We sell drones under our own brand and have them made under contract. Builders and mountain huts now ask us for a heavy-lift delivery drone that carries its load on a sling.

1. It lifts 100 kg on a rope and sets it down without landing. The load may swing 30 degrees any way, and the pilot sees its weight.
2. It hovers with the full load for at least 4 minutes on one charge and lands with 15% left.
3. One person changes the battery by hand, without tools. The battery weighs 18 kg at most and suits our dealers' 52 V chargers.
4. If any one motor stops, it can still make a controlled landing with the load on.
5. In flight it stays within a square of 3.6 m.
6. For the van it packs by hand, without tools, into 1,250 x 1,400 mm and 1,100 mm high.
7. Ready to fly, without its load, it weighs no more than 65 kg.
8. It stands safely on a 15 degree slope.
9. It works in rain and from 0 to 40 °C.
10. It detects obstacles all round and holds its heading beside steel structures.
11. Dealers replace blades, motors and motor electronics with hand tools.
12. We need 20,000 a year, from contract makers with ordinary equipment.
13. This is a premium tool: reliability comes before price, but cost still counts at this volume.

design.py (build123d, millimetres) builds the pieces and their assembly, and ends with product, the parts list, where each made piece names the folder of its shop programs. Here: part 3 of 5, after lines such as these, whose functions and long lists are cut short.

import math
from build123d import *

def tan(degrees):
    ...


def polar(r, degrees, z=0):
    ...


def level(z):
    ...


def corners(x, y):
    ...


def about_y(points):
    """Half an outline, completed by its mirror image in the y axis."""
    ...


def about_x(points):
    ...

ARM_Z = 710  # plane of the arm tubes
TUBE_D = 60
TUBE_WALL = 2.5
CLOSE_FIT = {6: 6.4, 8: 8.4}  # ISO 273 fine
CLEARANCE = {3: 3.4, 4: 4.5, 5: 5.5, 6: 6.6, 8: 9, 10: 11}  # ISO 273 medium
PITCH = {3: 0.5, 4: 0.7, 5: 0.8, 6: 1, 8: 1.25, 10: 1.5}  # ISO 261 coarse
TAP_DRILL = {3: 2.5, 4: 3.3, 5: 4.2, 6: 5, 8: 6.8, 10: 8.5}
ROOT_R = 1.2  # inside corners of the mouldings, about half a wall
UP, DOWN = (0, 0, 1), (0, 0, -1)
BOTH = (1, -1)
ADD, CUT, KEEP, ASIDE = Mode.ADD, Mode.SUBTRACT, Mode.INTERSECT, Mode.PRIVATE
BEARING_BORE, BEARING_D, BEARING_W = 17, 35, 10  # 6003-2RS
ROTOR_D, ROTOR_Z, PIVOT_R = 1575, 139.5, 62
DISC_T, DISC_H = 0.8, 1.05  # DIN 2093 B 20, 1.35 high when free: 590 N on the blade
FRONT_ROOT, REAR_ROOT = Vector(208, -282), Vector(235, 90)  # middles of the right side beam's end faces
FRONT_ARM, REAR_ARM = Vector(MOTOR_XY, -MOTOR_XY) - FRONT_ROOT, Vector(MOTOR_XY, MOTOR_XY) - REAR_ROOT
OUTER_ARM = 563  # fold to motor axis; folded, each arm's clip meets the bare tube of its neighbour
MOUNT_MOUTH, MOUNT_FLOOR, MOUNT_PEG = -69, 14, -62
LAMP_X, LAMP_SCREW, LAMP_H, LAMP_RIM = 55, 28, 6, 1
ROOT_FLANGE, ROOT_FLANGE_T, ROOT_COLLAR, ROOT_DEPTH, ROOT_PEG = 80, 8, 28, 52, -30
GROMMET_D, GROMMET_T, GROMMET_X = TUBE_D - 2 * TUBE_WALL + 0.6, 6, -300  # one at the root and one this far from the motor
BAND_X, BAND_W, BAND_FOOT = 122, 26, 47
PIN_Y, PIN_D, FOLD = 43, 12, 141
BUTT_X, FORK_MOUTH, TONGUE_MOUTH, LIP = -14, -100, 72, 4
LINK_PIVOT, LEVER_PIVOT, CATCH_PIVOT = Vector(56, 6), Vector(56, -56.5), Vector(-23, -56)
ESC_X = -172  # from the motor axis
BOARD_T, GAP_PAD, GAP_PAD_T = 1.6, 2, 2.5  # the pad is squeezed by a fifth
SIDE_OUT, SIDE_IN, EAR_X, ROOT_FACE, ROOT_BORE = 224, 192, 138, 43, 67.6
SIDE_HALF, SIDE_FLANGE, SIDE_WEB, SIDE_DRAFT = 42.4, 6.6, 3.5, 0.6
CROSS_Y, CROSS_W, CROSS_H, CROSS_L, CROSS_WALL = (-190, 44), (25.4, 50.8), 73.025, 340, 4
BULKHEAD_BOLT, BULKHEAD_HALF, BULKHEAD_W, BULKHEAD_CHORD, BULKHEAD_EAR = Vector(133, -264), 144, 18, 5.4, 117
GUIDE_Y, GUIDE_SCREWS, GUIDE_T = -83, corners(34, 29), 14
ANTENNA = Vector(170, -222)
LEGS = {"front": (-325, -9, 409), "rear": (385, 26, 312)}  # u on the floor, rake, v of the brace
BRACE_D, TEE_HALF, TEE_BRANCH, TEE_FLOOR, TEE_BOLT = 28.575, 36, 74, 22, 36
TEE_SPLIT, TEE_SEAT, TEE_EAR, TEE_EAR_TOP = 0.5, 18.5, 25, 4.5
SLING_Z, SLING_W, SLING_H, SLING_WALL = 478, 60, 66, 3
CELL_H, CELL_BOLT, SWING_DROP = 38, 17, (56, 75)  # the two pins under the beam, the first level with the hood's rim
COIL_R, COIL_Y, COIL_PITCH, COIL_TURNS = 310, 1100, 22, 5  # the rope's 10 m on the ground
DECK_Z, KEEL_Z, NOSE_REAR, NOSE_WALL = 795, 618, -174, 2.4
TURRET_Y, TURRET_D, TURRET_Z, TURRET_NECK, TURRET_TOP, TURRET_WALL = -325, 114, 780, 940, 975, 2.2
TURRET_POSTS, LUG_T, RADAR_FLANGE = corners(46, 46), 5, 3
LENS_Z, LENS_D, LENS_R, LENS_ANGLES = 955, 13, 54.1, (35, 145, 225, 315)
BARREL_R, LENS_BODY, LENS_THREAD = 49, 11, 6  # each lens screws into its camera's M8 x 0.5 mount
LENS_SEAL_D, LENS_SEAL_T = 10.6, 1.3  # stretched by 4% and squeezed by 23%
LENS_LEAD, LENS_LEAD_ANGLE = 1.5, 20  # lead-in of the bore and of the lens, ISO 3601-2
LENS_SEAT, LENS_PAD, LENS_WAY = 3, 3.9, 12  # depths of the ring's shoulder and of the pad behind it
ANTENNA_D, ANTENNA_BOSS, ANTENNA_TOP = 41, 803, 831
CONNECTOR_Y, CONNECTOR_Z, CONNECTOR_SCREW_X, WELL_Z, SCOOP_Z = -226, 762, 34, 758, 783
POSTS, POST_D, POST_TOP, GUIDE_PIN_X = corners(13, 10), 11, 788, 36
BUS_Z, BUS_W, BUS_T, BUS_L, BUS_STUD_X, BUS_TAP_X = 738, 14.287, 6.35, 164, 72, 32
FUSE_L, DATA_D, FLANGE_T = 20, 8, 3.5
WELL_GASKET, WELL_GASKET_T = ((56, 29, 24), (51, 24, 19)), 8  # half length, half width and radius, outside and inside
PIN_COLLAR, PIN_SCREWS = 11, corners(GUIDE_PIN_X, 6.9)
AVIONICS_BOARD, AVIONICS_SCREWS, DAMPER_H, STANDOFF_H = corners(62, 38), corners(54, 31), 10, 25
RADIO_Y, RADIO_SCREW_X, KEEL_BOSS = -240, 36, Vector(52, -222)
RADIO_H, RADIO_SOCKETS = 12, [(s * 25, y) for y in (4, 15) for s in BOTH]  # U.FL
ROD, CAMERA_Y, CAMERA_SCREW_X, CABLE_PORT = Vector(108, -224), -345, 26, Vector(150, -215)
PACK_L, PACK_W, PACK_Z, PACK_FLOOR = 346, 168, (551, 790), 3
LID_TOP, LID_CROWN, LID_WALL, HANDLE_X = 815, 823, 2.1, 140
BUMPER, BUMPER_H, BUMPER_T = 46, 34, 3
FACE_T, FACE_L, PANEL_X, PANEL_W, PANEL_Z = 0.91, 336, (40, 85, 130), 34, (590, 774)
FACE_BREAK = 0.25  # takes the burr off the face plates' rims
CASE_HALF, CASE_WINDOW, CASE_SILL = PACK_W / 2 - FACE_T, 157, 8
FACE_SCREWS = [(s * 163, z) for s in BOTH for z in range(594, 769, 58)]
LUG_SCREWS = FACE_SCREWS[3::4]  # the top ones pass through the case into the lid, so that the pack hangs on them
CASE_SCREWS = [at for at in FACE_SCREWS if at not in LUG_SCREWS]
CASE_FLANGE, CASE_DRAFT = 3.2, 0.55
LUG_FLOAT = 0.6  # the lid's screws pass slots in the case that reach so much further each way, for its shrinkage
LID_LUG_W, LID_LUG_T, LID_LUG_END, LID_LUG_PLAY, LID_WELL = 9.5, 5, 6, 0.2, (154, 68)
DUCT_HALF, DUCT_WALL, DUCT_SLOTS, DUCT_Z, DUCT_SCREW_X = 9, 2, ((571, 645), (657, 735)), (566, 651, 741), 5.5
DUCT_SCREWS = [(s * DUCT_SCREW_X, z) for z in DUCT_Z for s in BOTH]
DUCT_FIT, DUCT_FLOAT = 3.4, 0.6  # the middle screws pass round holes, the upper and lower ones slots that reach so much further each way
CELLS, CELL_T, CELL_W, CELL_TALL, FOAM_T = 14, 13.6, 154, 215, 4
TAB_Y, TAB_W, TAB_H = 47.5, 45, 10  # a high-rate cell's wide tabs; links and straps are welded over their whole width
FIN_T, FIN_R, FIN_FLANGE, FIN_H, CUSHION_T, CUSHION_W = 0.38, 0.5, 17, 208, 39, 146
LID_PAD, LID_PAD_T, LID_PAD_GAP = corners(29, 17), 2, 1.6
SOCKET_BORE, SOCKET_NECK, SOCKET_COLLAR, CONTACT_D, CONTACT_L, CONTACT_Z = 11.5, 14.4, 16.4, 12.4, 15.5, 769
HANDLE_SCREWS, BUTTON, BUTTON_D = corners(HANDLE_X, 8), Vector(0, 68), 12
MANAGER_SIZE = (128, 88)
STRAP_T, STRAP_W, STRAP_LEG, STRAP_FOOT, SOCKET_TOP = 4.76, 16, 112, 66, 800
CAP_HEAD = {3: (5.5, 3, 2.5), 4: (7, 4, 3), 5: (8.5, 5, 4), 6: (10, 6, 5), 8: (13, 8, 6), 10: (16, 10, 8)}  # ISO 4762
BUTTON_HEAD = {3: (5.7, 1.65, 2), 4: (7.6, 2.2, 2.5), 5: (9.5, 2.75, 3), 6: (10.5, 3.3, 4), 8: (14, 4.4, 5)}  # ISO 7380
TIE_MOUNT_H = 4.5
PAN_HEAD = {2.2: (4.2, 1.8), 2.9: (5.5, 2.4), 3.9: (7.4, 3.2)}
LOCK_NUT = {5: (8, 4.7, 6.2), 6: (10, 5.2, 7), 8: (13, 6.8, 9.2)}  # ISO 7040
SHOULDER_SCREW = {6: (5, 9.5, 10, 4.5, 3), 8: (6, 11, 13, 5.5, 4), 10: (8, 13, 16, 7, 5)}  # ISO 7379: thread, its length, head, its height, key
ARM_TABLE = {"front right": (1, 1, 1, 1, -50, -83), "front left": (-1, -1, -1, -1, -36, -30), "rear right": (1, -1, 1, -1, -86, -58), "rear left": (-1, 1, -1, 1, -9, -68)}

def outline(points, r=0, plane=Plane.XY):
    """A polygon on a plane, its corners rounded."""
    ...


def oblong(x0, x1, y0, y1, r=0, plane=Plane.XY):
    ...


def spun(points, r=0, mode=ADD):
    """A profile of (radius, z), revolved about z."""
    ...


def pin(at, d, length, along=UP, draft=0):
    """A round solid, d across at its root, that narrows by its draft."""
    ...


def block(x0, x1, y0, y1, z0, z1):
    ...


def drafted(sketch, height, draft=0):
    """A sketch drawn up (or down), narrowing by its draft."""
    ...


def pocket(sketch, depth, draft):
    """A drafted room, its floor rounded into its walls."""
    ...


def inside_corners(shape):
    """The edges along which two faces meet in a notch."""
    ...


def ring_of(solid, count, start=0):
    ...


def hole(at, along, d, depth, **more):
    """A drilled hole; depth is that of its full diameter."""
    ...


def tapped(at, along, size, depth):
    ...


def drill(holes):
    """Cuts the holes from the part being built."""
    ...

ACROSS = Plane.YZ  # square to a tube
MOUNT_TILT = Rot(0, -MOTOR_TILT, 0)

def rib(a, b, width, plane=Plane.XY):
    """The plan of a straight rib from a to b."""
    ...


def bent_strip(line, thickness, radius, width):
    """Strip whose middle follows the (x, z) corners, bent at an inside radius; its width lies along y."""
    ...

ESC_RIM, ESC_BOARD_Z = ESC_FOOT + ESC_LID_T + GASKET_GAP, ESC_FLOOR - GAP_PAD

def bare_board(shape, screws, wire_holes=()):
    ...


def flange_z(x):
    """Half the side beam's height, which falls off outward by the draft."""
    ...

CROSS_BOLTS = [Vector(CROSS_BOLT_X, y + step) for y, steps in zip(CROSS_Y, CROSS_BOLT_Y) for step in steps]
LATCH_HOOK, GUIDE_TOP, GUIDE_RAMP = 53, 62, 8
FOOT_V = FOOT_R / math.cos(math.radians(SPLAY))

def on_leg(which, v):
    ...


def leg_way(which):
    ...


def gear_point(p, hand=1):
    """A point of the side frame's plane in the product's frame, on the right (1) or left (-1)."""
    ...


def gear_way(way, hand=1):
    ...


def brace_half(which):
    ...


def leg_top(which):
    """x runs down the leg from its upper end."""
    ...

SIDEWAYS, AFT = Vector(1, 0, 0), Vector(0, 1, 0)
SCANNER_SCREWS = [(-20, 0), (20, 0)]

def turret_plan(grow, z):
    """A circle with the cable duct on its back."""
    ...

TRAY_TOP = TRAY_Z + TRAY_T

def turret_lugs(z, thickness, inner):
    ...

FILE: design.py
LENS_PORTS = [Plane(polar(LENS_R, a, LENS_Z), x_dir=UP, z_dir=polar(1, a)) for a in LENS_ANGLES]


def lens_bore():
    """An O-ring's seat, with a lead-in before it and a shoulder behind."""
    r = LENS_D / 2
    return spun([(0, 0), (r + LENS_LEAD * tan(LENS_LEAD_ANGLE), 0), (r, -LENS_LEAD), (r, -LENS_SEAT), (LENS_WAY / 2, -LENS_SEAT), (LENS_WAY / 2, -LENS_PAD - 1), (0, -LENS_PAD - 1)], mode=ASIDE)


def lens_pads():
    """Flats inside the cap, which thicken its wall at the lenses."""
    foot = TURRET_NECK + 3 - LENS_Z
    return [port * drafted(outline([(foot, 5), *[(x, -LENS_PAD - x * tan(1)) for x in (foot, 20)], (20, 5)], 0, Plane.XZ.offset(-15)), 30) for port in LENS_PORTS]


def cap_form(inset):
    """The cap's outside (or inside) as a solid."""
    shrink, knee = (TURRET_NECK - TURRET_Z) * tan(1), TURRET_TOP - 10
    with BuildPart(mode=ASIDE) as form:
        add(drafted(turret_plan(-shrink - inset, TURRET_NECK), knee - TURRET_NECK, 1))
        add(drafted(Sketch([form.faces().sort_by(Axis.Z)[-1]]), TURRET_TOP - knee - inset, 28))
        if inset:
            fillet(form.faces().sort_by(Axis.Z)[-1].edges(), ROOT_R)
            add(lens_pads(), mode=CUT)
    return form.part


def make_turret_cap(stock=0):
    with BuildPart() as cap:
        add(cap_form(0))
        add(cap_form(TURRET_WALL), mode=CUT)
        if not stock:
            add([port * lens_bore() for port in LENS_PORTS], mode=CUT)
    return cap.part


def make_antenna_cap():
    foot = ANTENNA_BOSS - 5
    with BuildPart() as cap:
        add(pin((0, 0, foot), ANTENNA_D, ANTENNA_TOP - foot, draft=2))
        fillet(cap.edges().group_by(Axis.Z)[-1], 2.5)
        add(pin((0, 0, foot), ANTENNA_D - 3.6, ANTENNA_TOP - foot - 2, draft=2), mode=CUT)
        fillet(inside_corners(cap.part), ROOT_R)
        add([pin((0, s * 12, ANTENNA_TOP), 2, 0.5, DOWN) for s in BOTH], mode=CUT)
    return cap.part


CONNECTOR_HOLES = [hole((s * GUIDE_PIN_X, 0, CONNECTOR_Z), DOWN, 6, 19) for s in BOTH]


def guide_pin_seats():
    return [*[pin((s * GUIDE_PIN_X, 0, CONNECTOR_Z), PIN_COLLAR + 0.2, 1.5, DOWN) for s in BOTH], *[pin((x, y, CONNECTOR_Z), 1.8, 7.2, DOWN) for x, y in PIN_SCREWS]]


def make_connector_base(stock=0):
    """Insulator of the battery connector, from the middle of its posts. Its bosses end 1 short of the bus bars, which bear on the posts alone."""
    foot, tab = ARM_Z + CROSS_H / 2, CROSS_Y[0] - CONNECTOR_Y
    with BuildPart() as base:
        add([drafted(oblong(-50, 50, -23, 23, 18, level(foot)), CONNECTOR_Z - foot, 1.5), drafted(oblong(-42, 42, 14, tab + 7, 4, level(foot)), FLANGE_T, 1.5)])
        add(drafted(oblong(-56.5, 56.5, -29.5, 29.5, 24, level(foot)), FLANGE_T, 1.5))  # carries the gasket
        fillet(inside_corners(base.part).group_by(Axis.Z)[-1], ROOT_R)
        add(pocket(oblong(-47, 47, -20, 20, 15, level(foot)), CONNECTOR_Z - foot - 3, 1.5), mode=CUT)
        add([pin((x, y, CONNECTOR_Z - 1), 16.4, CONNECTOR_Z - 2 - BUS_Z, DOWN, 1) for x, y in POSTS] + [pin((s * GUIDE_PIN_X, 0, CONNECTOR_Z - 1), 15, 17, DOWN, 1) for s in BOTH])
        add([pin((x, y, BUS_Z), POST_D + 0.6, CONNECTOR_Z - BUS_Z, draft=0.6) for x, y in POSTS] + [pin((0, 0, CONNECTOR_Z), DATA_D + 0.1, 3, DOWN)], mode=CUT)
        add([pin((x, y, CONNECTOR_Z - 1), 5, 8, DOWN, 1) for x, y in PIN_SCREWS])
        add(guide_pin_seats(), mode=CUT)
        add([pin((s * GUIDE_PIN_X, 0, CONNECTOR_Z), 5.8, 15, DOWN, 1) for s in BOTH] + [pin((s * CONNECTOR_SCREW_X, tab, foot), CLEARANCE[4], 4) for s in BOTH], mode=CUT)
        if not stock:
            drill(CONNECTOR_HOLES)
    return base.part


def make_well_gasket():
    """Closed-cell foam between the connector's flange and the deck, as cut."""
    with BuildPart() as gasket:
        for (x, y, r), mode in zip(WELL_GASKET, (ADD, CUT)):
            extrude(outline(corners(x, y), r), amount=WELL_GASKET_T, mode=mode)
    return gasket.part


def make_data_contact():
    """Three gold pads between the posts."""
    with BuildPart() as contact:
        spun([(0, -7), (DATA_D / 2, -7), (DATA_D / 2, 0), (5, 0), (5, 0.6), (0, 0.6)])
    return contact.part


def make_data_plug():
    """Its spring pins stand on the pads."""
    with BuildPart() as plug:
        spun([(0, 2), (DATA_D / 2, 2), (DATA_D / 2, 6), (5, 6), (5, 11), (0, 11)])
        add(ring_of(pin((2.2, 0, 0.6), 1.4, 1.4), 3))
    return plug.part


def make_feed_fuse():
    """Its stud screws into the bus bar."""
    with BuildPart() as fuse:
        add([pin((0, 0, 0), 4, 6, DOWN), drafted(hexagon(10, 0), 4), pin((0, 0, 0), 9.8, FUSE_L)])
        add(pin((0, 0, FUSE_L), 4, 7, DOWN), mode=CUT)
    return fuse.part


POST_STUD, POST_KEY, POST_KEY_DEPTH = 15, 5, 4


def make_power_post():
    """Its M6 stud goes through the bus bar; a key in its tip holds it while the nut is tightened."""
    r, end = POST_D / 2, BUS_Z - POST_STUD
    with BuildPart() as post:
        spun([(0, end), (2.3, end), (3, end + 0.7), (3, BUS_Z), (r, BUS_Z), (r, CONNECTOR_Z), (r + 1.5, CONNECTOR_Z), (r + 1.5, CONNECTOR_Z + 1.5), (r, CONNECTOR_Z + 1.5),
              (r, POST_TOP - 1.5), (r - 1.5, POST_TOP), (0, POST_TOP)])
        drill([hole((0, 0, POST_TOP), DOWN, POST_KEY, POST_KEY_DEPTH + 2)])
        add(drafted(hexagon(POST_KEY, POST_TOP), -POST_KEY_DEPTH), mode=CUT)
    return post.part


GUIDE_PIN = [(0, -14), (2.5, -14), (2.98, -13), (2.98, -1.5), (PIN_COLLAR / 2, -1.5), (PIN_COLLAR / 2, 0), (4, 0), (4, 26), (0.8, 33), (0, 33)]


def make_guide_pin():
    with BuildPart() as guide_pin:
        spun(GUIDE_PIN)
    return guide_pin.part


BUS_HOLES = [*[hole((s * x, 0, BUS_T / 2), DOWN, CLOSE_FIT[6], BUS_T + 1) for s in BOTH for x in (POSTS[0][0], BUS_STUD_X)], tapped((BUS_TAP_X, 0, -BUS_T / 2), UP, 4, BUS_T + 2)]


def make_bus_bar():
    with BuildPart() as bar:
        Box(BUS_L, BUS_W, BUS_T)
        drill(BUS_HOLES)
    return bar.part


def make_flight_controller():
    return bare_board(AVIONICS_BOARD, AVIONICS_SCREWS)


def make_hub_board():
    return bare_board(AVIONICS_BOARD, AVIONICS_SCREWS)


def make_radar():
    foot = TURRET_Z - RADAR_FLANGE
    with BuildPart() as radar:
        spun([(0, foot - 14), (34, foot - 14), (34, foot), (45, foot), (45, foot + 26), (42, foot + 28), (42, TURRET_NECK - 20), (36, TURRET_NECK - 14), (0, TURRET_NECK - 14)])
        add(turret_lugs(foot, RADAR_FLANGE, 40))
        add([pin((x, y, foot), CLEARANCE[4], RADAR_FLANGE) for x, y in TURRET_POSTS], mode=CUT)
    return radar.part


LENS_MOUNTS = [(tuple(port.offset(BARREL_R - LENS_R).origin), tuple(-port.z_dir)) for port in LENS_PORTS]


def make_vision_head():
    foot = TURRET_NECK + 2
    with BuildPart() as head:
        add([pin((0, 0, foot), 52, 2), pin((0, 0, foot), 30, 22), *[pin((0, 0, LENS_Z), 12, BARREL_R, port.z_dir) for port in LENS_PORTS]])
        add([pin((s * 20, 0, foot), 3.2, 2) for s in BOTH] + [pin(at, 8, LENS_THREAD + 1, way) for at, way in LENS_MOUNTS], mode=CUT)
    return head.part


def make_fisheye_lens():
    with BuildPart() as lens:
        back = BARREL_R - LENS_R
        spun([(0, back - LENS_THREAD), (4, back - LENS_THREAD), (4, back), (LENS_BODY / 2 - LENS_LEAD * tan(LENS_LEAD_ANGLE), back), (LENS_BODY / 2, back + LENS_LEAD),
              (LENS_BODY / 2, 0), (8, 0), (7.6, 1.2), (5, 1.2), (4, 2.6), (2.2, 3.5), (0, 3.8)])
    return lens.part


def make_satellite_antenna():
    """Its stud's shoulder is the origin."""
    top = ANTENNA_TOP - 2 - ARM_Z - flange_z(ANTENNA.X)
    with BuildPart() as antenna:
        spun([*shank(6, 4.5), (4.5, 0), (7, 3), (7, top - 30), (17, top - 26), (17, top - 1), (16, top), (0, top)])
    return antenna.part


def make_rod_antenna():
    with BuildPart() as rod:
        spun([*shank(6, 12), (6, 0), (6, 14), (4.5, 18), (4, 88), (2.5, 90), (0, 90)])
    return rod.part


SCANNER_AIM = Pos(2, 0, 15) * Rot(0, 25, 0)


def make_scanner_body():
    with BuildPart() as body:
        add(Solid.make_loft([oblong(-27, 27, -27, 27, 12).wire(), (SCANNER_AIM * oblong(-27, 27, -27, 27, 12)).wire()], True))
        add([SCANNER_AIM * s for s in (pin((0, 0, 0), 42, 16), *ring_of(block(19, 26.5, -1, 1, 0, 14), 24))])
        add([pin((x, y, 0), 4, 7) for x, y in SCANNER_SCREWS], mode=CUT)
    return body.part


def make_scanner_dome():
    with BuildPart() as dome:
        Sphere(18, arc_size1=0, align=None)
    return dome.part


def make_pilot_camera():
    """Camera between two lamps; its foot is z = 0."""
    with BuildPart() as camera:
        add([drafted(oblong(-36, 36, -22, 22, 6), -10), drafted(oblong(-40, 40, -26, 18, 8, level(-8)), -28, 8)])
        add([pin((x, -18, -22), d, 10, (0, -1, 0), 8) for x, d in ((0, 22), (-25, 14), (25, 14))])
        add([pin((s * CAMERA_SCREW_X, 0, 0), 4, 8, DOWN) for s in BOTH], mode=CUT)
    return camera.part


def make_radio_module():
    with BuildPart() as radio:
        add([drafted(oblong(-41, 41, -8, 8, 3), 2), drafted(oblong(-30, 30, -20, 20, 3), RADIO_H), *[pin((x, y, RADIO_H), 2, 1.2) for x, y in RADIO_SOCKETS]])
        add([pin((s * RADIO_SCREW_X, 0, 0), CLEARANCE[3], 2) for s in BOTH], mode=CUT)
    return radio.part


def make_pillar(section, height, stud):
    """M3 male and female: a damper or a standoff."""
    with BuildPart() as pillar:
        add([drafted(section, height), pin((0, 0, 0), 3, stud, DOWN)])
        add(pin((0, 0, height), 3, 7, DOWN), mode=CUT)
    return pillar.part


# ---- Battery

PLUG_Y = CONNECTOR_Y - GUIDE_Y  # the connector, from the pack's middle
LID_PLAN = about_y([(PACK_L / 2, PACK_W / 2), (PACK_L / 2, -PACK_W / 2), (112, -PACK_W / 2), (50, -131), (50, PLUG_Y - 24)])
LID_SCREWS = [(s * 70, -99) for s in BOTH]
CELL_PITCH, TAB_Z = FIN_T + CELL_T + FOAM_T, PACK_Z[0] + PACK_FLOOR + CELL_TALL + TAB_H
STRAP_SHAPE = [(0, 0), (STRAP_FOOT, 0), (STRAP_FOOT, STRAP_W), (STRAP_W, STRAP_W), (STRAP_W, STRAP_LEG), (0, STRAP_LEG)]
CELL_LINK, BRIDGE_LINK, CELL_LINK_T = corners(13, TAB_W / 2), corners(20, TAB_W / 2), 2.28


def lug_face(z):
    """The y of a lid lug's outer face, which follows the case's draft."""
    return CASE_HALF - CASE_FLANGE - LID_LUG_PLAY + (z - PACK_Z[1]) * tan(CASE_DRAFT)


LID_HOLES = [*[tapped((x, y, LID_TOP), DOWN, 4, 9.5) for x, y in HANDLE_SCREWS],
             *[tapped((x, s * lug_face(z), z), (0, -s, 0), 3, LID_LUG_T + 1) for x, z in LUG_SCREWS for s in BOTH]]
DUCT_SHAPE = about_y([(DUCT_HALF, DUCT_Z[0] - 3.5), (DUCT_HALF, DUCT_Z[2] + 3.5), (2.5, DUCT_Z[2] + 3.5), (2.5, DUCT_Z[2] - 3)])
DUCT_WAYS = [about_y([(DUCT_HALF - DUCT_WALL, z) for z in span]) for span in DUCT_SLOTS]
DUCT_ROUNDS, DUCT_OVALS = DUCT_SCREWS[2:4], DUCT_SCREWS[:2] + DUCT_SCREWS[4:]
VENT_D, VENT_T, KEY_H = 4, 3, 15


def pack_room():
    half_l, half_w = PACK_L / 2 - 1.9, CASE_HALF - CASE_FLANGE
    return pocket(oblong(-half_l, half_l, -half_w, half_w, 4, level(PACK_Z[1])), PACK_Z[0] + PACK_FLOOR - PACK_Z[1], CASE_DRAFT)


def latch_lug(reach, locks):
    """Three ramps that push the leaf aside. One that locks has a square top; the other lets go when the pack is lifted."""
    x, top = PACK_L / 2, ARM_Z + LATCH_HOOK - 0.4
    side = [(x - 1, top - 27), (x, top - 27), (x + reach, top - 3), *([(x + reach, top), (x - 1, top + 0.1)] if locks else [(x - 1, top + reach - 2)])]
    end = ACROSS.offset(x - 0.5)
    ribs = [drafted(oblong(y - 1.3, y + 1.3, top - 30, top + 10, 0, end), 10, 1) for y in (-5, 0, 5)]
    return drafted(oblong(-5, 5, top - 3, top + 10, 0, end), 10, 1).fuse(*ribs) & drafted(outline(side, 0, Plane.XZ.offset(-10)), 20)


def make_battery_case():
    """Floor and two ends; the face plates close it."""
    low, high = PACK_Z
    with BuildPart() as case:
        add(drafted(oblong(-PACK_L / 2, PACK_L / 2, -CASE_HALF, CASE_HALF, 5, level(low)), high - low))
        add([pin((x, s * CASE_HALF, z), 2.4, 8, (0, -s, 0), 1) for x, z in CASE_SCREWS for s in BOTH], mode=CUT)
        with BuildSketch(*[Plane((0, s * CASE_HALF, 0), (s, 0, 0), (0, -s, 0)) for s in BOTH]):
            with Locations(*LUG_SCREWS):
                SlotCenterToCenter(2 * LUG_FLOAT, CLEARANCE[3])
        extrude(amount=2 * CASE_FLANGE, taper=1, mode=CUT)
        add([pack_room(), *ring_of(drafted(oblong(-CASE_WINDOW, CASE_WINDOW, low + CASE_SILL, high + 10, 0, Plane.XZ.offset(CASE_HALF)), -10, 1), 2)], mode=CUT)
        x, end = PACK_L / 2, ACROSS.offset(PACK_L / 2)
        ramp = drafted(outline([(x + 0.5, low), (x + 0.5, low + 6), (x + 5, low + 26), (x + 5, low)], 0, Plane.XZ.offset(-30)), 60)
        rails = [drafted(oblong(s * 49, s * 52, low + BUMPER_H, high - 12, 1, end), 8, 1.5) for s in BOTH]
        rails += [drafted(oblong(s * 20, s * 23, low + 6, high - 6, 1, end), 4.6, 1.5) for s in BOTH]
        add([copy for rail in rails for copy in ring_of(rail, 2)])
        fillet([e for e in inside_corners(case.part) if abs(e.center().X) > x - 0.1], ROOT_R)
        add(ring_of(ramp, 2), mode=CUT)
        add([latch_lug(7.5, True), latch_lug(6.7, False).rotate(Axis.Z, 180)])
    return case.part


def make_face_plate():
    """Embossed sheet that sheds the cells' heat; y points up, z outward."""
    with BuildPart() as plate:
        add(drafted(oblong(-FACE_L / 2, FACE_L / 2, *PACK_Z, 3), FACE_T))
        chamfer(plate.edges().group_by(Axis.Z)[-1], FACE_BREAK)
        for z, mode in ((FACE_T, ADD), (0, CUT)):
            add([drafted(oblong(s * x - PANEL_W / 2 - 1, s * x + PANEL_W / 2 + 1, PANEL_Z[0] - 1, PANEL_Z[1] + 1, 6, level(z)), 1, 45) for s in BOTH for x in PANEL_X], mode=mode)
        with BuildSketch():
            with Locations(*FACE_SCREWS):
                Circle(1.6)
            with Locations(*DUCT_ROUNDS):
                Circle(DUCT_FIT / 2)
            with Locations(*DUCT_OVALS):
                SlotCenterToCenter(2 * DUCT_FLOAT, DUCT_FIT, 90)
        extrude(amount=FACE_T, mode=CUT)
        add([pin((0, DUCT_Z[2], 0), VENT_D, FACE_T), *[drafted(outline(way, 1), FACE_T) for way in DUCT_WAYS]], mode=CUT)
    return plate.part


def make_air_duct():
    """Extrusion through the middle of the pack, with six screw ports; y points up."""
    with BuildPart() as duct:
        with BuildSketch():
            add(outline(DUCT_SHAPE))
            for way in DUCT_WAYS:
                add(outline(way), mode=CUT)
            with Locations(*DUCT_SCREWS):
                Circle(TAP_DRILL[3] / 2, mode=CUT)
        extrude(amount=CASE_HALF, both=True)
    return duct.part


FIN_LINE = about_x([(FIN_FLANGE, FIN_T / 2 - CASE_HALF), (FIN_T / 2, FIN_T / 2 - CASE_HALF)])


def make_cell_fin():
    """Lies on a cell's broad face and leads its heat to both face plates."""
    with BuildPart() as fin:
        add(bent_strip(FIN_LINE, FIN_T, FIN_R, FIN_H))
    return fin.part


def make_end_cushion():
    return flat_piece(corners(CUSHION_T / 2, CUSHION_W / 2), 0, CELL_TALL)


def make_pack_key():
    """On the pack's back."""
    with BuildPart() as key:
        add(drafted(oblong(-12, 12, -6, 6, 5, level(KEY_H)), -KEY_H, 1))
        add(drafted(oblong(-9.6, 9.6, -3.6, 3.6, 2.6, level(KEY_H)), VENT_T - KEY_H, 1), mode=CUT)
        add([pin((s * DUCT_SCREW_X, 0, 0), 3.2, VENT_T) for s in BOTH], mode=CUT)
    return key.part


def make_pack_vent():
    with BuildPart() as vent:
        add(drafted(oblong(-12, 12, -5.5, 5.5, 5), VENT_T, 10))
        add([pin((s * DUCT_SCREW_X, 0, 0), 3.2, VENT_T) for s in BOTH], mode=CUT)
    return vent.part


def lid_rooms():
    inner = offset(outline(LID_PLAN, 5, level(PACK_Z[1])), -LID_WALL, mode=ASIDE)
    return [drafted(inner, LID_TOP - LID_WALL - PACK_Z[1], 1), drafted(oblong(-47.5, 47.5, -90.5, -28.5, 3, level(LID_TOP - LID_WALL)), LID_CROWN - LID_TOP, 3)]


def lid_lug(x, z):
    """Reaches down inside a corner of the case to the screw at x, z."""
    root = PACK_Z[1] + 1
    face = lug_face(root)
    lug = drafted(oblong(x - LID_LUG_W / 2, x + LID_LUG_W / 2, face - LID_LUG_T, face, 1.5, level(root)), z - LID_LUG_END - root, CASE_DRAFT)
    return lug.chamfer(0.8, None, lug.edges().group_by(Axis.Z)[0])


def lid_wells(inset, floor, draft):
    """Under the bumpers."""
    (x0, y0), x1, y1 = LID_WELL, PACK_L / 2 - 0.6, PACK_W / 2 - 0.6
    return [drafted(oblong(a * (x0 + inset), a * (x1 - inset), b * (y0 + inset), b * (y1 - inset), 5 - inset, level(LID_TOP)), floor - LID_TOP, draft) for a, b in corners(1, 1)]


def lid_coring():
    return lid_wells(LID_WALL, PACK_Z[1] + 3.5, 2)


def make_battery_lid(stock=0):
    """Die-cast; its fins cool the manager's switch."""
    foot = PACK_Z[1]
    with BuildPart() as lid:
        add(drafted(outline(LID_PLAN, 5, level(foot)), LID_TOP - foot, 1))
        for x in range(-102, 103, 6):
            tip = PLUG_Y - 18 if abs(x) < 46 else -109 + (abs(x) - 48) * 0.77
            fin = drafted(oblong(x - 0.9, x + 0.9, tip, -96 if abs(x) < 52 else -24, 0, level(LID_TOP)), LID_CROWN - LID_TOP, 1.5)
            add(fin - drafted(outline([(tip, LID_TOP + 2), (tip + 8, LID_CROWN + 1), (tip, LID_CROWN + 1)], 0, ACROSS.offset(x - 2)), 4))
        add(drafted(oblong(-50, 50, -93, -26, 5, level(LID_TOP)), LID_CROWN - LID_TOP, 3))
        add(lid_rooms(), mode=CUT)
        add([drafted(oblong(x0, x1, s * CASE_HALF, s * (PACK_W / 2 - LID_WALL), 0, level(foot)), -3) for s, x0, x1 in ((1, -154, 154), (-1, 116, 154), (-1, -154, -116))])  # back the face plates
        add([pin((x, y, LID_TOP - 1), 9, 13, DOWN, 1) for x, y in HANDLE_SCREWS])
        add([*lid_wells(0, foot + 0.5, 1), *[lug for at in LUG_SCREWS for lug in ring_of(lid_lug(*at), 2)]])
        add(lid_coring(), mode=CUT)
        under = level(LID_TOP - 1)
        add([drafted(oblong(s * HANDLE_X - 0.9, s * HANDLE_X + 0.9, 1.5 - PACK_W / 2, PACK_W / 2 - 1.5, 0, under), -12, 0.8) for s in BOTH])
        add([drafted(rib((x * start, y), (math.copysign(PACK_L / 2 - 1.5, x), y), 2, under), -depth, 0.6) for x, y in HANDLE_SCREWS for start, depth in ((0.72, 12), (1.1, 22))])
        add([drafted(rib((x, PLUG_Y - 22.5), (x, PLUG_Y + 14), 3, under), SOCKET_TOP + STRAP_T + LID_PAD_GAP + 1 - LID_TOP, 1) for x in (-18, -6, 6, 18)])  # hold the sockets down through a pad
        add([pin((x, y, LID_TOP), 3.2, LID_WALL, DOWN) for x, y in LID_SCREWS], mode=CUT)
        add(pin((BUTTON.X, BUTTON.Y, LID_TOP), BUTTON_D + 0.2, LID_WALL, DOWN), mode=CUT)
        if not stock:
            drill(LID_HOLES)
    return lid.part


def housing_room():
    return pocket(oblong(-46.5, 46.5, PLUG_Y - 20.5, PLUG_Y + 20.5, 6, level(PACK_Z[1])), CONNECTOR_Z + 6 - PACK_Z[1], 1.5)


def housing_coring():
    return [pin((x, y, PACK_Z[1] - 2.5), 3.8, 14, draft=1) for x, y in LID_SCREWS]


def make_socket_housing():
    """Closes the lid's overhang from below and carries the four sockets."""
    top, foot = PACK_Z[1], CONNECTOR_Z + 2
    with BuildPart() as housing:
        add(drafted(outline(about_y([(112, -0.3 - PACK_W / 2), (50, -131), (50, PLUG_Y - 24)]), 2, level(top)), -2.5, 1))
        add(drafted(oblong(-49, 49, PLUG_Y - 23, PLUG_Y + 23, 8, level(top - 1)), foot + 1 - top, 1.5))
        fillet(inside_corners(housing.part), 0.9)
        add(housing_room(), mode=CUT)
        add([pin((x, PLUG_Y + y, foot), SOCKET_NECK + 0.5, 4) for x, y in POSTS] + [pin((s * GUIDE_PIN_X, PLUG_Y, foot), 8.4, 4) for s in BOTH], mode=CUT)
        add([pin((x, y, top), 7, LID_TOP - LID_WALL - top, draft=0.6) for x, y in LID_SCREWS])
        add([pin((0, PLUG_Y, foot), DATA_D + 0.1, 4), *[pin((x, y, LID_TOP - LID_WALL), 2.4, 9, DOWN, 0.5) for x, y in LID_SCREWS], *housing_coring()], mode=CUT)
    return housing.part


def make_power_socket():
    foot, r, neck, collar = CONNECTOR_Z + 2, SOCKET_BORE / 2, SOCKET_NECK / 2, SOCKET_COLLAR / 2
    with BuildPart() as socket:
        spun([(r, foot), (neck - 0.6, foot), (neck, foot + 0.6), (neck, foot + 4), (collar, foot + 4), (collar, SOCKET_TOP), (r, SOCKET_TOP)])
        add(pin((0, 0, CONTACT_Z), CONTACT_D, CONTACT_L), mode=CUT)
    return socket.part


def make_contact_band():
    """A rolled strip."""
    r, waist, strip = CONTACT_D / 2, POST_D / 2 - 0.15, 0.2
    line = [(r - strip, 0), (r - strip, 2), (waist, CONTACT_L / 2), (r - strip, CONTACT_L - 2), (r - strip, CONTACT_L)]
    with BuildPart() as band:
        spun([*line, *[(x + strip, z) for x, z in reversed(line)]])
        add(block(0, CONTACT_D, -1.6, 1.6, 0, CONTACT_L), mode=CUT)
    return band.part


def make_power_button():
    r = BUTTON_D / 2
    with BuildPart() as button:
        spun([(0, -18), (r - 1, -18), (r - 1, -12), (r, -12), (r, 0), (r + 1, 0), (r + 1, 0.7), (r + 0.2, 1.5), (4.5, 1.5), (4.5, 1.8), (0, 1.8)])
        add([block(s * 2.25, s * 2.75, -1.1, 1.1, -23, -18) for s in BOTH])
    return button.part


def make_button_nut():
    with BuildPart() as nut:
        add(drafted(hexagon(BUTTON_D + 2, 0), -3))
        add(pin((0, 0, 0), BUTTON_D, 3, DOWN), mode=CUT)
    return nut.part


def make_bumper():
    """Corner cap; the pack's corner is the origin and the pack lies toward -x, -y and -z."""
    with BuildPart() as bumper:
        add(block(BUMPER_T - BUMPER, BUMPER_T, BUMPER_T - BUMPER, BUMPER_T, BUMPER_T - BUMPER_H, BUMPER_T))
        chamfer([e for e in bumper.edges() if sum(v > BUMPER_T - 0.1 for v in e.center()) == 2], 3.5)
        add(block(-60, 0, -60, 0, -60, 0), mode=CUT)
    return bumper.part


GUARD_L, GUARD_H = 24, 18


def make_plug_guard():
    """Corner of the lid's overhang, which lies toward -x and -y."""
    with BuildPart() as guard:
        add(drafted(oblong(-60, BUMPER_T, -60, BUMPER_T, 5 + BUMPER_T), GUARD_H) & block(-GUARD_L, 9, -GUARD_L, 9, 0, GUARD_H))
        add(drafted(oblong(-60, 0, -60, 0, 5), GUARD_H), mode=CUT)
    return guard.part


HANDLE_T = 4
HANDLE_LINE = [(s * x, z + HANDLE_T / 2) for s, row in ((-1, 1), (1, -1)) for x, z in [(HANDLE_X + 12, 0), (HANDLE_X - 22, 0), (62, 26)][::row]]


def make_battery_handle():
    with BuildPart() as handle:
        add(bent_strip(HANDLE_LINE, HANDLE_T, 40, 40) & drafted(oblong(-HANDLE_X - 11, HANDLE_X + 11, -16, 16, 6), 40, 2))
        add([pin((x, y, 0), 4.3, HANDLE_T) for x, y in HANDLE_SCREWS], mode=CUT)
    return handle.part


def make_cell():
    with BuildPart() as cell:
        add(block(-CELL_T / 2, CELL_T / 2, -CELL_W / 2, CELL_W / 2, 0, CELL_TALL))
        fillet(cell.edges().filter_by(Axis.X).group_by(Axis.Z)[0], 2)
        add([block(-3, 3, s * TAB_Y - TAB_W / 2, s * TAB_Y + TAB_W / 2, CELL_TALL, CELL_TALL + TAB_H) for s in BOTH])
    return cell.part


def flat_piece(shape, r, thickness):
    with BuildPart() as flat:
        extrude(outline(shape, r), amount=thickness)
    return flat.part


def make_cell_pad():
    return flat_piece(corners(CELL_W / 2, CELL_TALL / 2), 2, FOAM_T)


def make_cell_link():
    return flat_piece(CELL_LINK, 2, CELL_LINK_T)


def make_bridge_link():
    """Joins the two stacks over the air duct."""
    return flat_piece(BRIDGE_LINK, 2, CELL_LINK_T)


def make_lid_pad():
    """Insulates, and conducts heat."""
    return flat_piece(LID_PAD, 2, LID_PAD_T)


def make_pack_strap():
    return flat_piece(STRAP_SHAPE, 3, STRAP_T)


SPREADER_Y = 24


def make_battery_manager():
    """Its heat spreader rises to the lid."""
    with BuildPart() as manager:
        extrude(outline(corners(MANAGER_SIZE[0] / 2, MANAGER_SIZE[1] / 2), 4), amount=SOCKET_TOP - TAB_Z - STRAP_T)
        extrude(outline([(x, y + SPREADER_Y) for x, y in LID_PAD], 2), amount=LID_TOP - LID_WALL - LID_PAD_GAP - TAB_Z - STRAP_T)
    return manager.part


# ---- Standard parts

def hexagon(flats, z):
    return outline([polar(flats / math.sqrt(3), 60 * k) for k in range(6)], 0, level(z))


def shank(d, length):
    return [(0, -length), (0.4 * d, -length), (d / 2, 0.1 * d - length), (d / 2, 0)]


def make_cap_screw(d, length):
    head, high, key = CAP_HEAD[d]
    with BuildPart() as screw:
        spun([*shank(d, length), (head / 2, 0), (head / 2, 0.9 * high), (0.45 * head, high), (0, high)])
        add(drafted(hexagon(key, high), -0.55 * high), mode=CUT)
    return screw.part

def make_button_screw(d, length):
    head, high, key = BUTTON_HEAD[d]
    with BuildPart() as screw:
        spun([*shank(d, length), (head / 2, 0), (head / 2, 0.25 * high), (0.41 * head, 0.7 * high), (0.26 * head, high), (0, high)])
        add(drafted(hexagon(key, high), -0.6 * high), mode=CUT)
    return screw.part


def make_tapping_screw(d, length):
    head, high = PAN_HEAD[d]
    with BuildPart() as screw:
        spun([(0, -length), (0.1 * d, -length), (d / 2, 0.8 * d - length), (d / 2, 0), (head / 2, 0), (head / 2, 0.58 * high), (0.33 * head, high), (0, high)])
        add([block(-x, x, -y, y, 0.4 * high, high) for x, y in ((0.25 * head, 0.35), (0.35, 0.25 * head))], mode=CUT)
    return screw.part


def make_shoulder_screw(d, length):
    """The shoulder's end is the origin."""
    thread, reach, head, high, key = SHOULDER_SCREW[d]
    r = d / 2 - 0.015
    with BuildPart() as screw:
        spun([*shank(thread, reach), (r, 0), (r, length), (head / 2, length), (head / 2, length + high - 0.6), (head / 2 - 0.6, length + high), (0, length + high)])
        add(drafted(hexagon(key, length + high), -0.6 * high), mode=CUT)
    return screw.part


def make_lock_nut(d):
    flats, body, high = LOCK_NUT[d]
    with BuildPart() as nut:
        add([drafted(hexagon(flats, 0), body), pin((0, 0, body), 0.94 * flats, high - body, draft=20)])
        add(pin((0, 0, 0), d, high), mode=CUT)
    return nut.part


def make_washer(bore, d, thickness):
    with BuildPart() as washer:
        spun([(bore / 2, 0), (d / 2, 0), (d / 2, thickness), (bore / 2, thickness)])
    return washer.part


def make_bearing_ring(outer):
    split, gap = 22.8, 0.05 * outer
    with BuildPart() as ring:
        add(make_washer(split + 2 * gap, BEARING_D, BEARING_W) if outer else make_washer(BEARING_BORE, split, BEARING_W))
        add(Pos(0, 0, BEARING_W / 2) * Solid.make_torus((BEARING_BORE + BEARING_D) / 4, 2.4 + gap), mode=CUT if outer else ADD)
    return ring.part


def make_round(d, length):
    return make_washer(0, d, length)


def make_disc_spring():
    """As it sits, its outer edge on z = 0."""
    with BuildPart() as disc:
        spun([(10, 0), (10, DISC_T), (5.1, DISC_H), (5.1, DISC_H - DISC_T)])
    return disc.part


def make_set_screw(d, length):
    """ISO 4026"""
    with BuildPart() as screw:
        spun([*shank(d, length), (0, 0)])
        add(drafted(hexagon(d / 2, 0), -0.4 * d), mode=CUT)
    return screw.part


def make_circlip(groove, lug):
    """DIN 471, 1 thick, as it sits in its groove."""
    r = groove / 2
    with BuildPart() as clip:
        with BuildSketch():
            with Locations((0, 0.4)):
                Circle(r + 0.47 * lug)
            add(oblong(-4, 4, -r - 0.8 * lug, -0.6 * r))
            Circle(r, mode=CUT)
            add(oblong(-1.2, 1.2, -2 * r, 0), mode=CUT)
        extrude(amount=1)
    return clip.part


def make_wing_screw():
    with BuildPart() as screw:
        spun([*shank(8, 20)[:3], (4, -8.5), (4.6, -8.5), (5, -8.1), (5, 0), (10, 0), (9, 12), (0, 12)])
        add(drafted(outline(about_y([(9, 3), (24, 10), (22, 22), (5, 15)]), 2, Plane.XZ.offset(-3)), 6))
    return screw.part


def make_latch_sensor():
    with BuildPart() as sensor:
        spun([*shank(8, 10), (0, 0)])
        add(drafted(hexagon(11, 0), 3))
    return sensor.part


def make_lamp_module():
    with BuildPart() as lamp:
        add([drafted(oblong(-9, 9, -20, 20, 2), 1.6), *[pin((0, y, 1.6), 5, 1.5, draft=25) for y in (-12, 0, 12)]])
    return lamp.part


def make_tie_mount():
    """The cable lies along x."""
    with BuildPart() as mount:
        add([block(-6.25, 6.25, -6.25, 6.25, 0, 1.2), block(-4, 4, -2, 2, 0, TIE_MOUNT_H)])
        add(block(-2.5, 2.5, -2, 2, 1.2, TIE_MOUNT_H - 1.2), mode=CUT)
    return mount.part


def make_damper():
    return make_pillar(Circle(4), DAMPER_H, 4)


def make_standoff():
    return make_pillar(hexagon(5.5, 0), STANDOFF_H, 6)


def make_flanged_bush(bore, d, length, flange_d, flange_t):
    """Its flange stands on z = 0."""
    r = d / 2
    with BuildPart() as bush:
        spun([(bore / 2, -length), (r - 0.4, -length), (r, 0.8 - length), (r, 0), (flange_d / 2, 0), (flange_d / 2, flange_t), (bore / 2, flange_t)])
    return bush.part


# ---- Places

def turned(s):
    """As it is (1), or turned over about x (-1)."""
    return Rot(90 - 90 * s, 0, 0)


def seat(at, out=UP):
    return Plane(Vector(at), z_dir=Vector(out)).location


def seats(points, z, out=UP):
    return [seat((*tuple(p)[:2], z), out) for p in points]


def each(outer, *inner):
    return [a * b for a in outer for b in inner]


def spot(place, x=0, y=0, z=0):
    return [round(v, 3) for v in (place * Pos(x, y, z)).position]


def aim(place, x=0, y=0, z=1):
    return [round(v, 6) for v in (place * Pos(x, y, z)).position - place.position]


def copies(piece, places):
    return [place * piece for place in places]


OUT, BACK, LEFT, RIGHT = (1, 0, 0), (-1, 0, 0), (0, 1, 0), (0, -1, 0)  # as an arm sees them
ARM_NAMES = list(ARM_TABLE)
ARM_SIDE, PIN_SIDE, ESC_SIDE, UPPER_SENSE, *BLADE_HEADINGS = zip(*ARM_TABLE.values())
ARM_RUNS = [(FRONT_ROOT, FRONT_ARM)] * 2 + [(REAR_ROOT, REAR_ARM)] * 2
HEADINGS = [math.degrees(math.atan2(arm.Y, s * arm.X)) for s, (_, arm) in zip(ARM_SIDE, ARM_RUNS)]
ROOTS = [Pos(s * root.X, root.Y, ARM_Z) * Rot(0, 0, heading) for s, heading, (root, _) in zip(ARM_SIDE, HEADINGS, ARM_RUNS)]
ARMS = [place * Pos(arm.length, 0) for place, (_, arm) in zip(ROOTS, ARM_RUNS)]
INNER_TUBES = [place * turned(s) for place, s in zip(ROOTS, PIN_SIDE)]
OUTER_TUBES = [place * turned(s) for place, s in zip(ARMS, ESC_SIDE)]
HINGES = [place * Pos(-OUTER_ARM, 0) * turned(s) for place, s in zip(ARMS, PIN_SIDE)]
HINGE_PINS = [place * Pos(0, PIN_Y) * turned(s) for place, s in zip(HINGES, PIN_SIDE)]
LEVER_PINS = [place * Pos(LEVER_PIVOT) * turned(s) for place, s in zip(HINGES, PIN_SIDE)]
CONTROLLERS = each(OUTER_TUBES, Pos(ESC_X, 0) * Rot(-90, 0, 0))
CONTROLLER_BOARDS = each(CONTROLLERS, Pos(0, 0, ESC_BOARD_Z) * turned(-1))
GROMMETS = [at * ACROSS.offset(x).location for root, arm in zip(ROOTS, ARMS) for at, x in ((root, 3 - ROOT_DEPTH), (arm, GROMMET_X))]
LAMPS = each(ARMS, ACROSS.offset(LAMP_X).location)
BANDS = each(ROOTS[2:], Pos(BAND_X, 0))
RODS = [seat((s * ROD.X, ROD.Y, KEEL_Z), DOWN) for s in BOTH] + each(BANDS, seat((0, 0, -BAND_FOOT), DOWN))

MOTOR_NAMES = [f"{arm} {which}" for arm in ARM_NAMES for which in ("upper", "lower")]
MOTORS = each(ARMS, *[MOUNT_TILT * turned(s) for s in BOTH])
SENSES = [s * sense for sense in UPPER_SENSE for s in BOTH]
ROTOR_ANGLES = [s * (row[k] - HEADINGS[k]) for k in range(4) for s, row in zip(BOTH, BLADE_HEADINGS)]
ROTORS = [place * Rot(0, 0, angle) for place, angle in zip(MOTORS, ROTOR_ANGLES)]
PIVOTS = each(ROTORS, *[Rot(0, 0, angle) * Pos(PIVOT_R, 0) for angle in (0, 180)])
BLADES = {sense: [place * Pos(0, 0, ROTOR_Z) * turned(BOTH[k // 2 % 2]) for k, place in enumerate(PIVOTS) if SENSES[k // 2] == sense] for sense in BOTH}

SIDES = [Pos(0, 0, ARM_Z) * Rot(0, angle, 0) for angle in (0, 180)]
CROSS_SEATS, BULKHEAD_SEATS = ({s: [seat((side * p.X, p.Y, ARM_Z + s * flange_z(p.X - 7)), (0, 0, s)) for side in BOTH for p in bolts] for s in BOTH} for bolts in (CROSS_BOLTS, [BULKHEAD_BOLT]))
GUIDES = [Plane((s * SIDE_IN, GUIDE_Y, ARM_Z), x_dir=(0, -s, 0), z_dir=(-s, 0, 0)).location for s in BOTH]
LATCHES = dict(zip(("right pack latch", "left pack latch"), each(GUIDES, Rot(0, 0, 90))))
TIE_MOUNTS = [Plane((s * (SIDE_OUT - SIDE_WEB), GUIDE_Y, ARM_Z + z), x_dir=AFT, z_dir=(-s, 0, 0)).location for s in BOTH for z in (-17, 0, 17)]
CONNECTOR, TURRET, PACK = [Pos(0, CONNECTOR_Y)], [Pos(0, TURRET_Y)], [Pos(0, GUIDE_Y)]
BUS_STUDS = corners(BUS_STUD_X, POSTS[0][1])
FEEDS = each(CONNECTOR, *[seat((BUS_TAP_X, s * POSTS[0][1], BUS_Z - BUS_T - drop), DOWN) for s, drop in ((1, FUSE_L), (-1, 0))])
FLIGHT_Z = TRAY_TOP + DAMPER_H
HUB_Z = FLIGHT_Z + BOARD_T + STANDOFF_H

GEARS = [Plane(gear_point((0, 0, 0), s), x_dir=AFT, z_dir=gear_way(UP, s) * s).location for s in BOTH]
LEG_FEET = {which: Plane(on_leg(which, FOOT_V), x_dir=leg_way(which), z_dir=UP).location for which in LEGS}
LEG_CAPS = [gear * leg_top(which).location * turned(s) for gear, s in zip(GEARS, BOTH) for which in LEGS]
TEES = [Plane(gear_point(on_leg(which, LEGS[which][2]), s), x_dir=gear_way(leg_way(which), s), z_dir=gear_way(leg_way(which), s).cross(SIDEWAYS * -s)).location for which in LEGS for s in BOTH]
BRACES = [Plane((0, *spot(tee)[1:]), x_dir=SIDEWAYS, z_dir=aim(tee)).location for tee in TEES[::2]]
TEE_BOLTS = [brace * Pos(s * (brace_half(which) + TEE_FLOOR - TEE_BOLT), 0) for brace, which in zip(BRACES, LEGS) for s in BOTH]
TEE_EARS = [tee * Pos(0, -TEE_EAR) * turned(BOTH[k % 2]) for k, tee in enumerate(TEES)]
SLING = Pos(0, 0, SLING_Z - SLING_H / 2)
SLING_PINS = [SLING * Plane((0, 0, -drop), x_dir=across, z_dir=way).location for drop, way, across in zip(SWING_DROP, (OUT, LEFT), (LEFT, OUT))]
HOOK = Pos(40 - COIL_R, COIL_Y + 110, 11) * Rot(0, 0, 195)

PACK_LIFT = 260  # the pack's floor is then above its guides and the nose's deck
FIN_X = [DUCT_HALF + k * CELL_PITCH for k in range(CELLS // 2)]
CELL_X = sorted(s * (x + FIN_T + CELL_T / 2) for x in FIN_X for s in BOTH)
STACKS = each(PACK, *[Rot(0, 0, angle) * Pos(0, 0, PACK_Z[0] + PACK_FLOOR) for angle in (0, 180)])
FACES = each(PACK, *[Rot(0, 0, angle) * Plane.XZ.offset(CASE_HALF).location for angle in (0, 180)])
STRAPS = [Pos(CELL_X[0] - STRAP_W / 2, -4, TAB_Z) * Rot(0, 0, -90), Pos(CELL_X[-1] + STRAP_W / 2, -4, TAB_Z + STRAP_T) * Rot(0, 180, -90),
          Pos(-43, PLUG_Y + 2, SOCKET_TOP), Pos(43, PLUG_Y - 2 - STRAP_W, SOCKET_TOP + STRAP_T) * Rot(0, 180, 0)]
MANAGER, POWER_BUTTON = PACK[0] * Pos(0, -30, TAB_Z + STRAP_T), PACK[0] * Pos(BUTTON.X, BUTTON.Y, LID_TOP)
CELL_LINKS = each(PACK, *[Pos((a + b) / 2, BOTH[k % 2] * TAB_Y, TAB_Z) for k, (a, b) in enumerate(zip(CELL_X, CELL_X[1:]))])
BRIDGE = CELLS // 2 - 1
LINK_NAMES = ["Bridge link-1" if k == BRIDGE else f"Cell link-{k + (k < BRIDGE)}" for k in range(CELLS - 1)]
BUMPERS = [Pos(0, GUIDE_Y, z) * turned(s) * Pos(x, y) * Rot(0, 0, 90 * k) for z, s in ((LID_TOP, 1), (PACK_Z[0], -1)) for k, (x, y) in enumerate(corners(PACK_L / 2, PACK_W / 2))]


# ---- The product: what its pieces are, and how they are joined, move and go together

PALE, GREY, DARK, BLACK, ORANGE = "#c3c4c1", "#85878a", "#3a3c40", "#17181a", "#e2661f"
A380, NYLON, ALLOY = "aluminium A380", "PA6-GF30", "aluminium 6061-T6"
MADE = [(A380, f"{PALE} paint", "Motor base, Motor bell, Side beam, Bulkhead, Battery lid"),
        (A380, f"{BLACK} paint", "Motor mount, Hinge fork, Hinge tongue, Latch lever, Root socket, Right gear head, Left gear head, Leg cap"),
        (A380, f"{GREY} paint", "Controller case"),
        (ALLOY, f"{BLACK} paint", "Blade clamp, Front leg, Rear leg, Skid, Front brace, Rear brace"),
        (ALLOY, f"{PALE} paint", "Front cross beam, Rear cross beam"),
        (ALLOY, "aluminium", "Turret post"),
        ("aluminium 6063-T6", f"{BLACK} paint", "Sling beam"),
        ("aluminium 5052-H32", "aluminium", "Controller lid, Avionics tray"),
        ("aluminium 5052-H32", f"{PALE} paint", "Face plate"),
        ("aluminium 6063-T6", "aluminium", "Air duct"),
        ("aluminium 1050-H14", "aluminium", "Cell fin"),
        ("PA6-CF30", f"{DARK} plastic", "Anticlockwise blade, Clockwise blade, Anticlockwise core, Clockwise core"),
        (NYLON, f"{BLACK} plastic", "Controller bracket, Controller strap, Antenna band, Battery guide, Right tee half, Left tee half, Sling hood"),
        (NYLON, f"{PALE} plastic", "Cooling cover"),
        (NYLON, f"{ORANGE} plastic", "Safety catch"),
        ("PC", "dark grey clear", "Lamp lens"),
        ("PC-ABS", f"{PALE} plastic", "Nose cover, Belly cover, Beam cover"),
        ("PC-ABS V0", f"{PALE} plastic", "Battery case, Pack key"),
        ("ASA", f"{GREY} plastic", "Turret, Turret cap, Antenna cap"),
        ("PBT-GF30 V0", f"{BLACK} plastic", "Connector base, Socket housing"),
        ("rubber EPDM", f"{GREY} rubber", "Bumper, Plug guard"),
        ("rubber EPDM", "black rubber", "Foot, Loom grommet, Controller gasket, Turret seal, Guide pad"),
        ("silicone", "grey rubber", "Gap pad, Lid pad"),
        ("foam", "black foam", "Cell pad, End cushion, Well gasket"),
        ("bolt steel 23MnB4", "zinc steel", "Motor shaft"),
        ("alloy steel 42CrMo4", "blackened steel", "Latch link"),
        ("steel C45", "zinc steel", "Swing link"),
        ("stainless steel 420", "stainless steel", "Hinge pin"),
        ("stainless steel 304", "stainless steel", "Catch spring, Guide pin"),
        ("stainless spring steel 301", "stainless steel", "Battery latch"),
        ("brass C360", "gold", "Power post, Power socket"),
        ("copper", "tin", "Bus bar"),
        ("copper", "copper", "Cell link, Bridge link, Pack strap"),
        ("FR4", "green", "Controller board, Hub board, Flight controller")]
# Every screw in a tapped hole has a thread-locking patch, which these names leave out
STANDARD = {"Motor screw": "ISO4762 M6x16", "Cover screw": "ISO7380 M3x8", "Clamp screw": "ISO4762 M5x35", "Tube screw": "ISO7380 M5x10", "Lens screw": "ISO7380 M3x10",
            "Saddle screw": "TAPPING 3.9x13", "Case screw": "ISO4762 M4x12", "Board screw": "ISO4762 M3x6", "Root bolt": "ISO4762 M6x16", "Root screw": "ISO7380 M6x14",
            "Lever bolt": "ISO4762 M5x40", "Lever nut": "ISO7040 M5", "Latch adjuster": "ISO4026 M10x12", "Latch magnet": "MAGNET 6x3",
            "Frame bolt": "ISO4762 M8x100", "Frame nut": "ISO7040 M8", "Bulkhead screw": "ISO7380 M8x20",
            "Guide screw": "ISO4762 M5x12", "Leaf screw": "TAPPING 2.9x9.5", "Connector screw": "ISO7380 M4x8", "Post nut": "ISO7040 M6", "Terminal bolt": "ISO7380 M6x20",
            "Terminal nut": "ISO7040 M6", "Feed screw": "ISO7380 M4x6", "Tray screw": "ISO4762 M4x8", "Post screw": "ISO4762 M4x12", "Turret screw": "ISO4762 M4x16",
            "Hub screw": "ISO4762 M3x6", "Radio screw": "ISO4762 M3x6", "Vision screw": "TAPPING 2.9x9.5", "Keel screw": "ISO7380 M3x6", "Chin screw": "ISO7380 M3x6",
            "Cheek screw": "TAPPING 2.9x9.5", "Deck screw": "ISO4762 M3x16", "Scanner screw": "ISO7380 M4x8", "Camera screw": "ISO7380 M4x8", "Antenna nut": "ISO7040 M6",
            "Leg bolt": "ISO4762 M6x50", "Leg nut": "ISO7040 M6", "Brace bolt": "ISO4762 M5x45", "Brace nut": "ISO7040 M5", "Tee screw": "ISO4762 M5x16", "Tee nut": "ISO7040 M5",
            "Beam screw": "ISO4762 M6x25", "Load cell bolt": "ISO4762 M6x80", "Hood screw": "ISO4762 M3x6", "Sling nut": "ISO7040 M6", "Radar bolt": "ISO4762 M5x50",
            "Radar nut": "ISO7040 M5", "Housing screw": "TAPPING 2.9x9.5", "Handle screw": "ISO7380 M4x12", "Face screw": "TAPPING 2.9x6.5", "Duct screw": "TAPPING 2.9x9.5",
            "Pin screw": "TAPPING 2.2x6.5", "Lid screw": "ISO7380 M3x10"}


def unit(name, material, finish, grams, *threads, **more):
    return {"bought": name, "material": material, "finish": finish, "grams": grams, **({"threads": list(threads)} if threads else {}), **more}


def thread(d, length, at=(0, 0, 0), way=DOWN, male=True, fine=0):
    return {"male": male, "d": d, "pitch": fine or PITCH[d], "from": list(at), "to": list(Vector(at) + Vector(way) * length)}


def carbon(length):
    return unit(f"carbon fibre tube {TUBE_D} x {TUBE_D - 2 * TUBE_WALL:.0f}, {length:.0f} long", "carbon fibre", f"{BLACK} plastic", round(0.7 * length))


def shoulder_screw(d, length, grams, kind="ISO 7379"):
    size, reach = SHOULDER_SCREW[d][:2]
    return unit(f"{kind} shoulder screw {d} x {length}, M{size}, with locking patch", "steel", "zinc steel", grams, thread(size, reach))


STATOR = "wound stator 155 x 16 of a frameless outrunner motor, 60 rpm/V, 52 V 4 kW, 6 kW peak"
SCANNER_NAME, SHACKLE_NAME = "lidar module with Ethernet, 24 V 7 W", "bolt type chain shackle 1/4 inch with nut and split pin, 500 kg"
BUTTON_NAME = "sealed panel push button 12 mm, momentary, 2 A"
BOUGHT = {"Stator": unit(STATOR, "steel", "blackened steel", 500),
          "Winding": unit(STATOR, "copper", "copper", 330),
          "Magnet ring": unit("rotor ring 165 x 29 of a frameless outrunner motor, 42 magnets", "steel", f"{PALE} paint", 400),
          "Bearing outer ring": unit("ball bearing 6003-2RS C3", "steel", "steel", 25),
          "Bearing inner ring": unit("ball bearing 6003-2RS C3", "steel", "steel", 14),
          "Shaft circlip": unit("circlip DIN 471 17 x 1", "spring steel", "blackened steel", 0.8, flexible=True),
          "Preload washer": unit("nested wave washer 17.3 x 22.5, 6 turns of 0.35 with 3 waves, 3.7 mm free, 475 N/mm", "spring steel", "blackened steel", 2.7),
          "Pin circlip": unit("circlip DIN 471 12 x 1", "spring steel", "blackened steel", 0.5, flexible=True),
          "Blade bolt": shoulder_screw(10, 30, 33),
          "Lever sleeve": unit("spacer 5.1 x 8 x 24", "stainless steel", "stainless steel", 6),
          "Beam spacer": unit("spacer 6.2 x 12 x 63", "aluminium", "aluminium", 14),
          "Beam washer": unit("washer ISO 7093 6.4 x 18 x 1.6", "steel", "zinc steel", 2.8),
          "Frame spacer": unit("spacer 8.2 x 14 x 72", "aluminium", "aluminium", 20),
          "Catch pin": unit("slotted spring pin ISO 8752 3 x 24", "stainless steel", "stainless steel", 0.8),
          "Link bolt": shoulder_screw(6, 4, 4, "short"),
          "Sling pin": shoulder_screw(8, 30, 19),
          "Blade bush": unit("sintered bronze flanged bush 10 x 14 x 9, flange 20 x 1.5", "bronze", "bronze", 6),
          "Blade spring": unit("disc spring DIN 2093 B 20 x 10.2 x 0.8", "spring steel", "blackened steel", 1.5),
          "Hinge bush": unit("PTFE-lined flanged bush 12 x 14 x 12", "bronze", "bronze", 5),
          "Lead bush": unit("nylon cable bush 22 x 19 x 9", "PA6", "black plastic", 1),
          "Supply socket": unit("sealed hybrid board socket, two 8 mm bullets 150 A and an M5 insert of 4 pins, 100 V", "PA6", "black plastic", 24),
          "Phase socket": unit("sealed hybrid board socket, three 5.5 mm bullets 100 A and an M5 insert of 2 pins, 100 V", "PA6", "black plastic", 17),
          "Feed fuse": unit("stud fuse 5 A 80 V DC, M4 male and female", "brass", "black plastic", 9, thread(4, 6), thread(4, 7, (0, 0, FUSE_L), male=False)),
          "Data contact": unit("sealed target connector, 3 gold pads, 1 A", "PA6", "black plastic", 1),
          "Data plug": unit("sealed spring pin connector, 3 pins, 1 A, 2 of travel", "PA6", "black plastic", 1.5),
          "Lens seal": unit(f"O-ring {LENS_SEAL_D} x {LENS_SEAL_T}", "rubber EPDM", "black rubber", 0.1),
          "Pack vent": unit("membrane vent with burst disc, two-screw flange 24 x 11", "PA6", f"{PALE} plastic", 1),
          "Outer tube": carbon(OUTER_ARM + MOUNT_FLOOR - BUTT_X - LIP),
          "Front tube": carbon(FRONT_ARM.length - OUTER_ARM + BUTT_X - LIP + ROOT_DEPTH - 3),
          "Rear tube": carbon(REAR_ARM.length - OUTER_ARM + BUTT_X - LIP + ROOT_DEPTH - 3),
          "Latch sensor": unit("Hall switch M8, 5 V", "brass", "black plastic", 6, thread(8, 10)),
          "Lamp module": unit("LED module 12 V 2 W", "aluminium", "white plastic", 4),
          "Tie mount": unit("adhesive cable tie mount 12.5 x 12.5", "PA6", "black plastic", 0.5),
          "Wing screw": unit("wing screw M8 x 20 with a 10 x 8.5 shoulder, nylon grip, with locking patch", "steel", f"{ORANGE} plastic", 25, thread(8, 11.5, (0, 0, -8.5))),
          "Damper": unit("rubber mount 8 x 10, M3 male and female", "steel", "black rubber", 2, thread(3, 4), thread(3, 7, (0, 0, DAMPER_H), male=False)),
          "Standoff": unit("standoff M3 x 25, male and female", "brass", "brass", 5, thread(3, 6), thread(3, 7, (0, 0, STANDOFF_H), male=False)),
          "Radar": unit("all-round radar module 24 GHz, 24 V 18 W", "ABS", "black plastic", 520),
          "Rear radar": unit("radar module 24 GHz, 24 V 4 W", "ABS", f"{BLACK} plastic", 110),
          "Vision head": unit("four-camera module with video encoder and Ethernet, 24 V 4 W", "ABS", "black plastic", 60, *[thread(8, LENS_THREAD + 1, at, way, False, 0.5) for at, way in LENS_MOUNTS]),
          "Fisheye lens": unit("fisheye lens, M8 x 0.5 mount", "aluminium", "black plastic", 3, thread(8, LENS_THREAD, (0, 0, BARREL_R - LENS_R), fine=0.5)),
          "Satellite antenna": unit("helical GNSS antenna, M6 stud", "ABS", "black plastic", 45, thread(6, 4.5)),
          "Rod antenna": unit("dipole antenna 2.4 and 5.8 GHz, M6 stud", "ABS", f"{BLACK} plastic", 14, thread(6, 12)),
          "Scanner body": unit(SCANNER_NAME, "aluminium", f"{GREY} paint", 230, *[thread(4, 7, (x, y, 0), UP, False) for x, y in SCANNER_SCREWS]),
          "Scanner dome": unit(SCANNER_NAME, "PC", "#1d3f78 plastic", 35),
          "Pilot camera": unit("camera module with two lamps, 24 V 15 W", "aluminium", f"{BLACK} paint", 160, *[thread(4, 8, (s * CAMERA_SCREW_X, 0, 0), male=False) for s in BOTH]),
          "Radio module": unit("radio link and perception computer module, two Ethernet ports, 24 V 11 W", "aluminium", "aluminium", 60),
          "Load cell": unit("three-axis load cell 3 kN with clevis, CAN, 24 V", "stainless steel", "stainless steel", 380, *[thread(6, 16, (s * CELL_BOLT, 0, 0), male=False) for s in BOTH]),
          "Shackle": unit(SHACKLE_NAME, "steel", "zinc steel", 32),
          "Shackle pin": unit(SHACKLE_NAME, "steel", "zinc steel", 14),
          "Shackle nut": unit(SHACKLE_NAME, "steel", "zinc steel", 3.5),
          "Split pin": unit(SHACKLE_NAME, "steel", "zinc steel", 0.4, set=True),
          "Hook": unit("swivel hook 1 t with safety tongue", "steel", "#c0281e paint", 360),
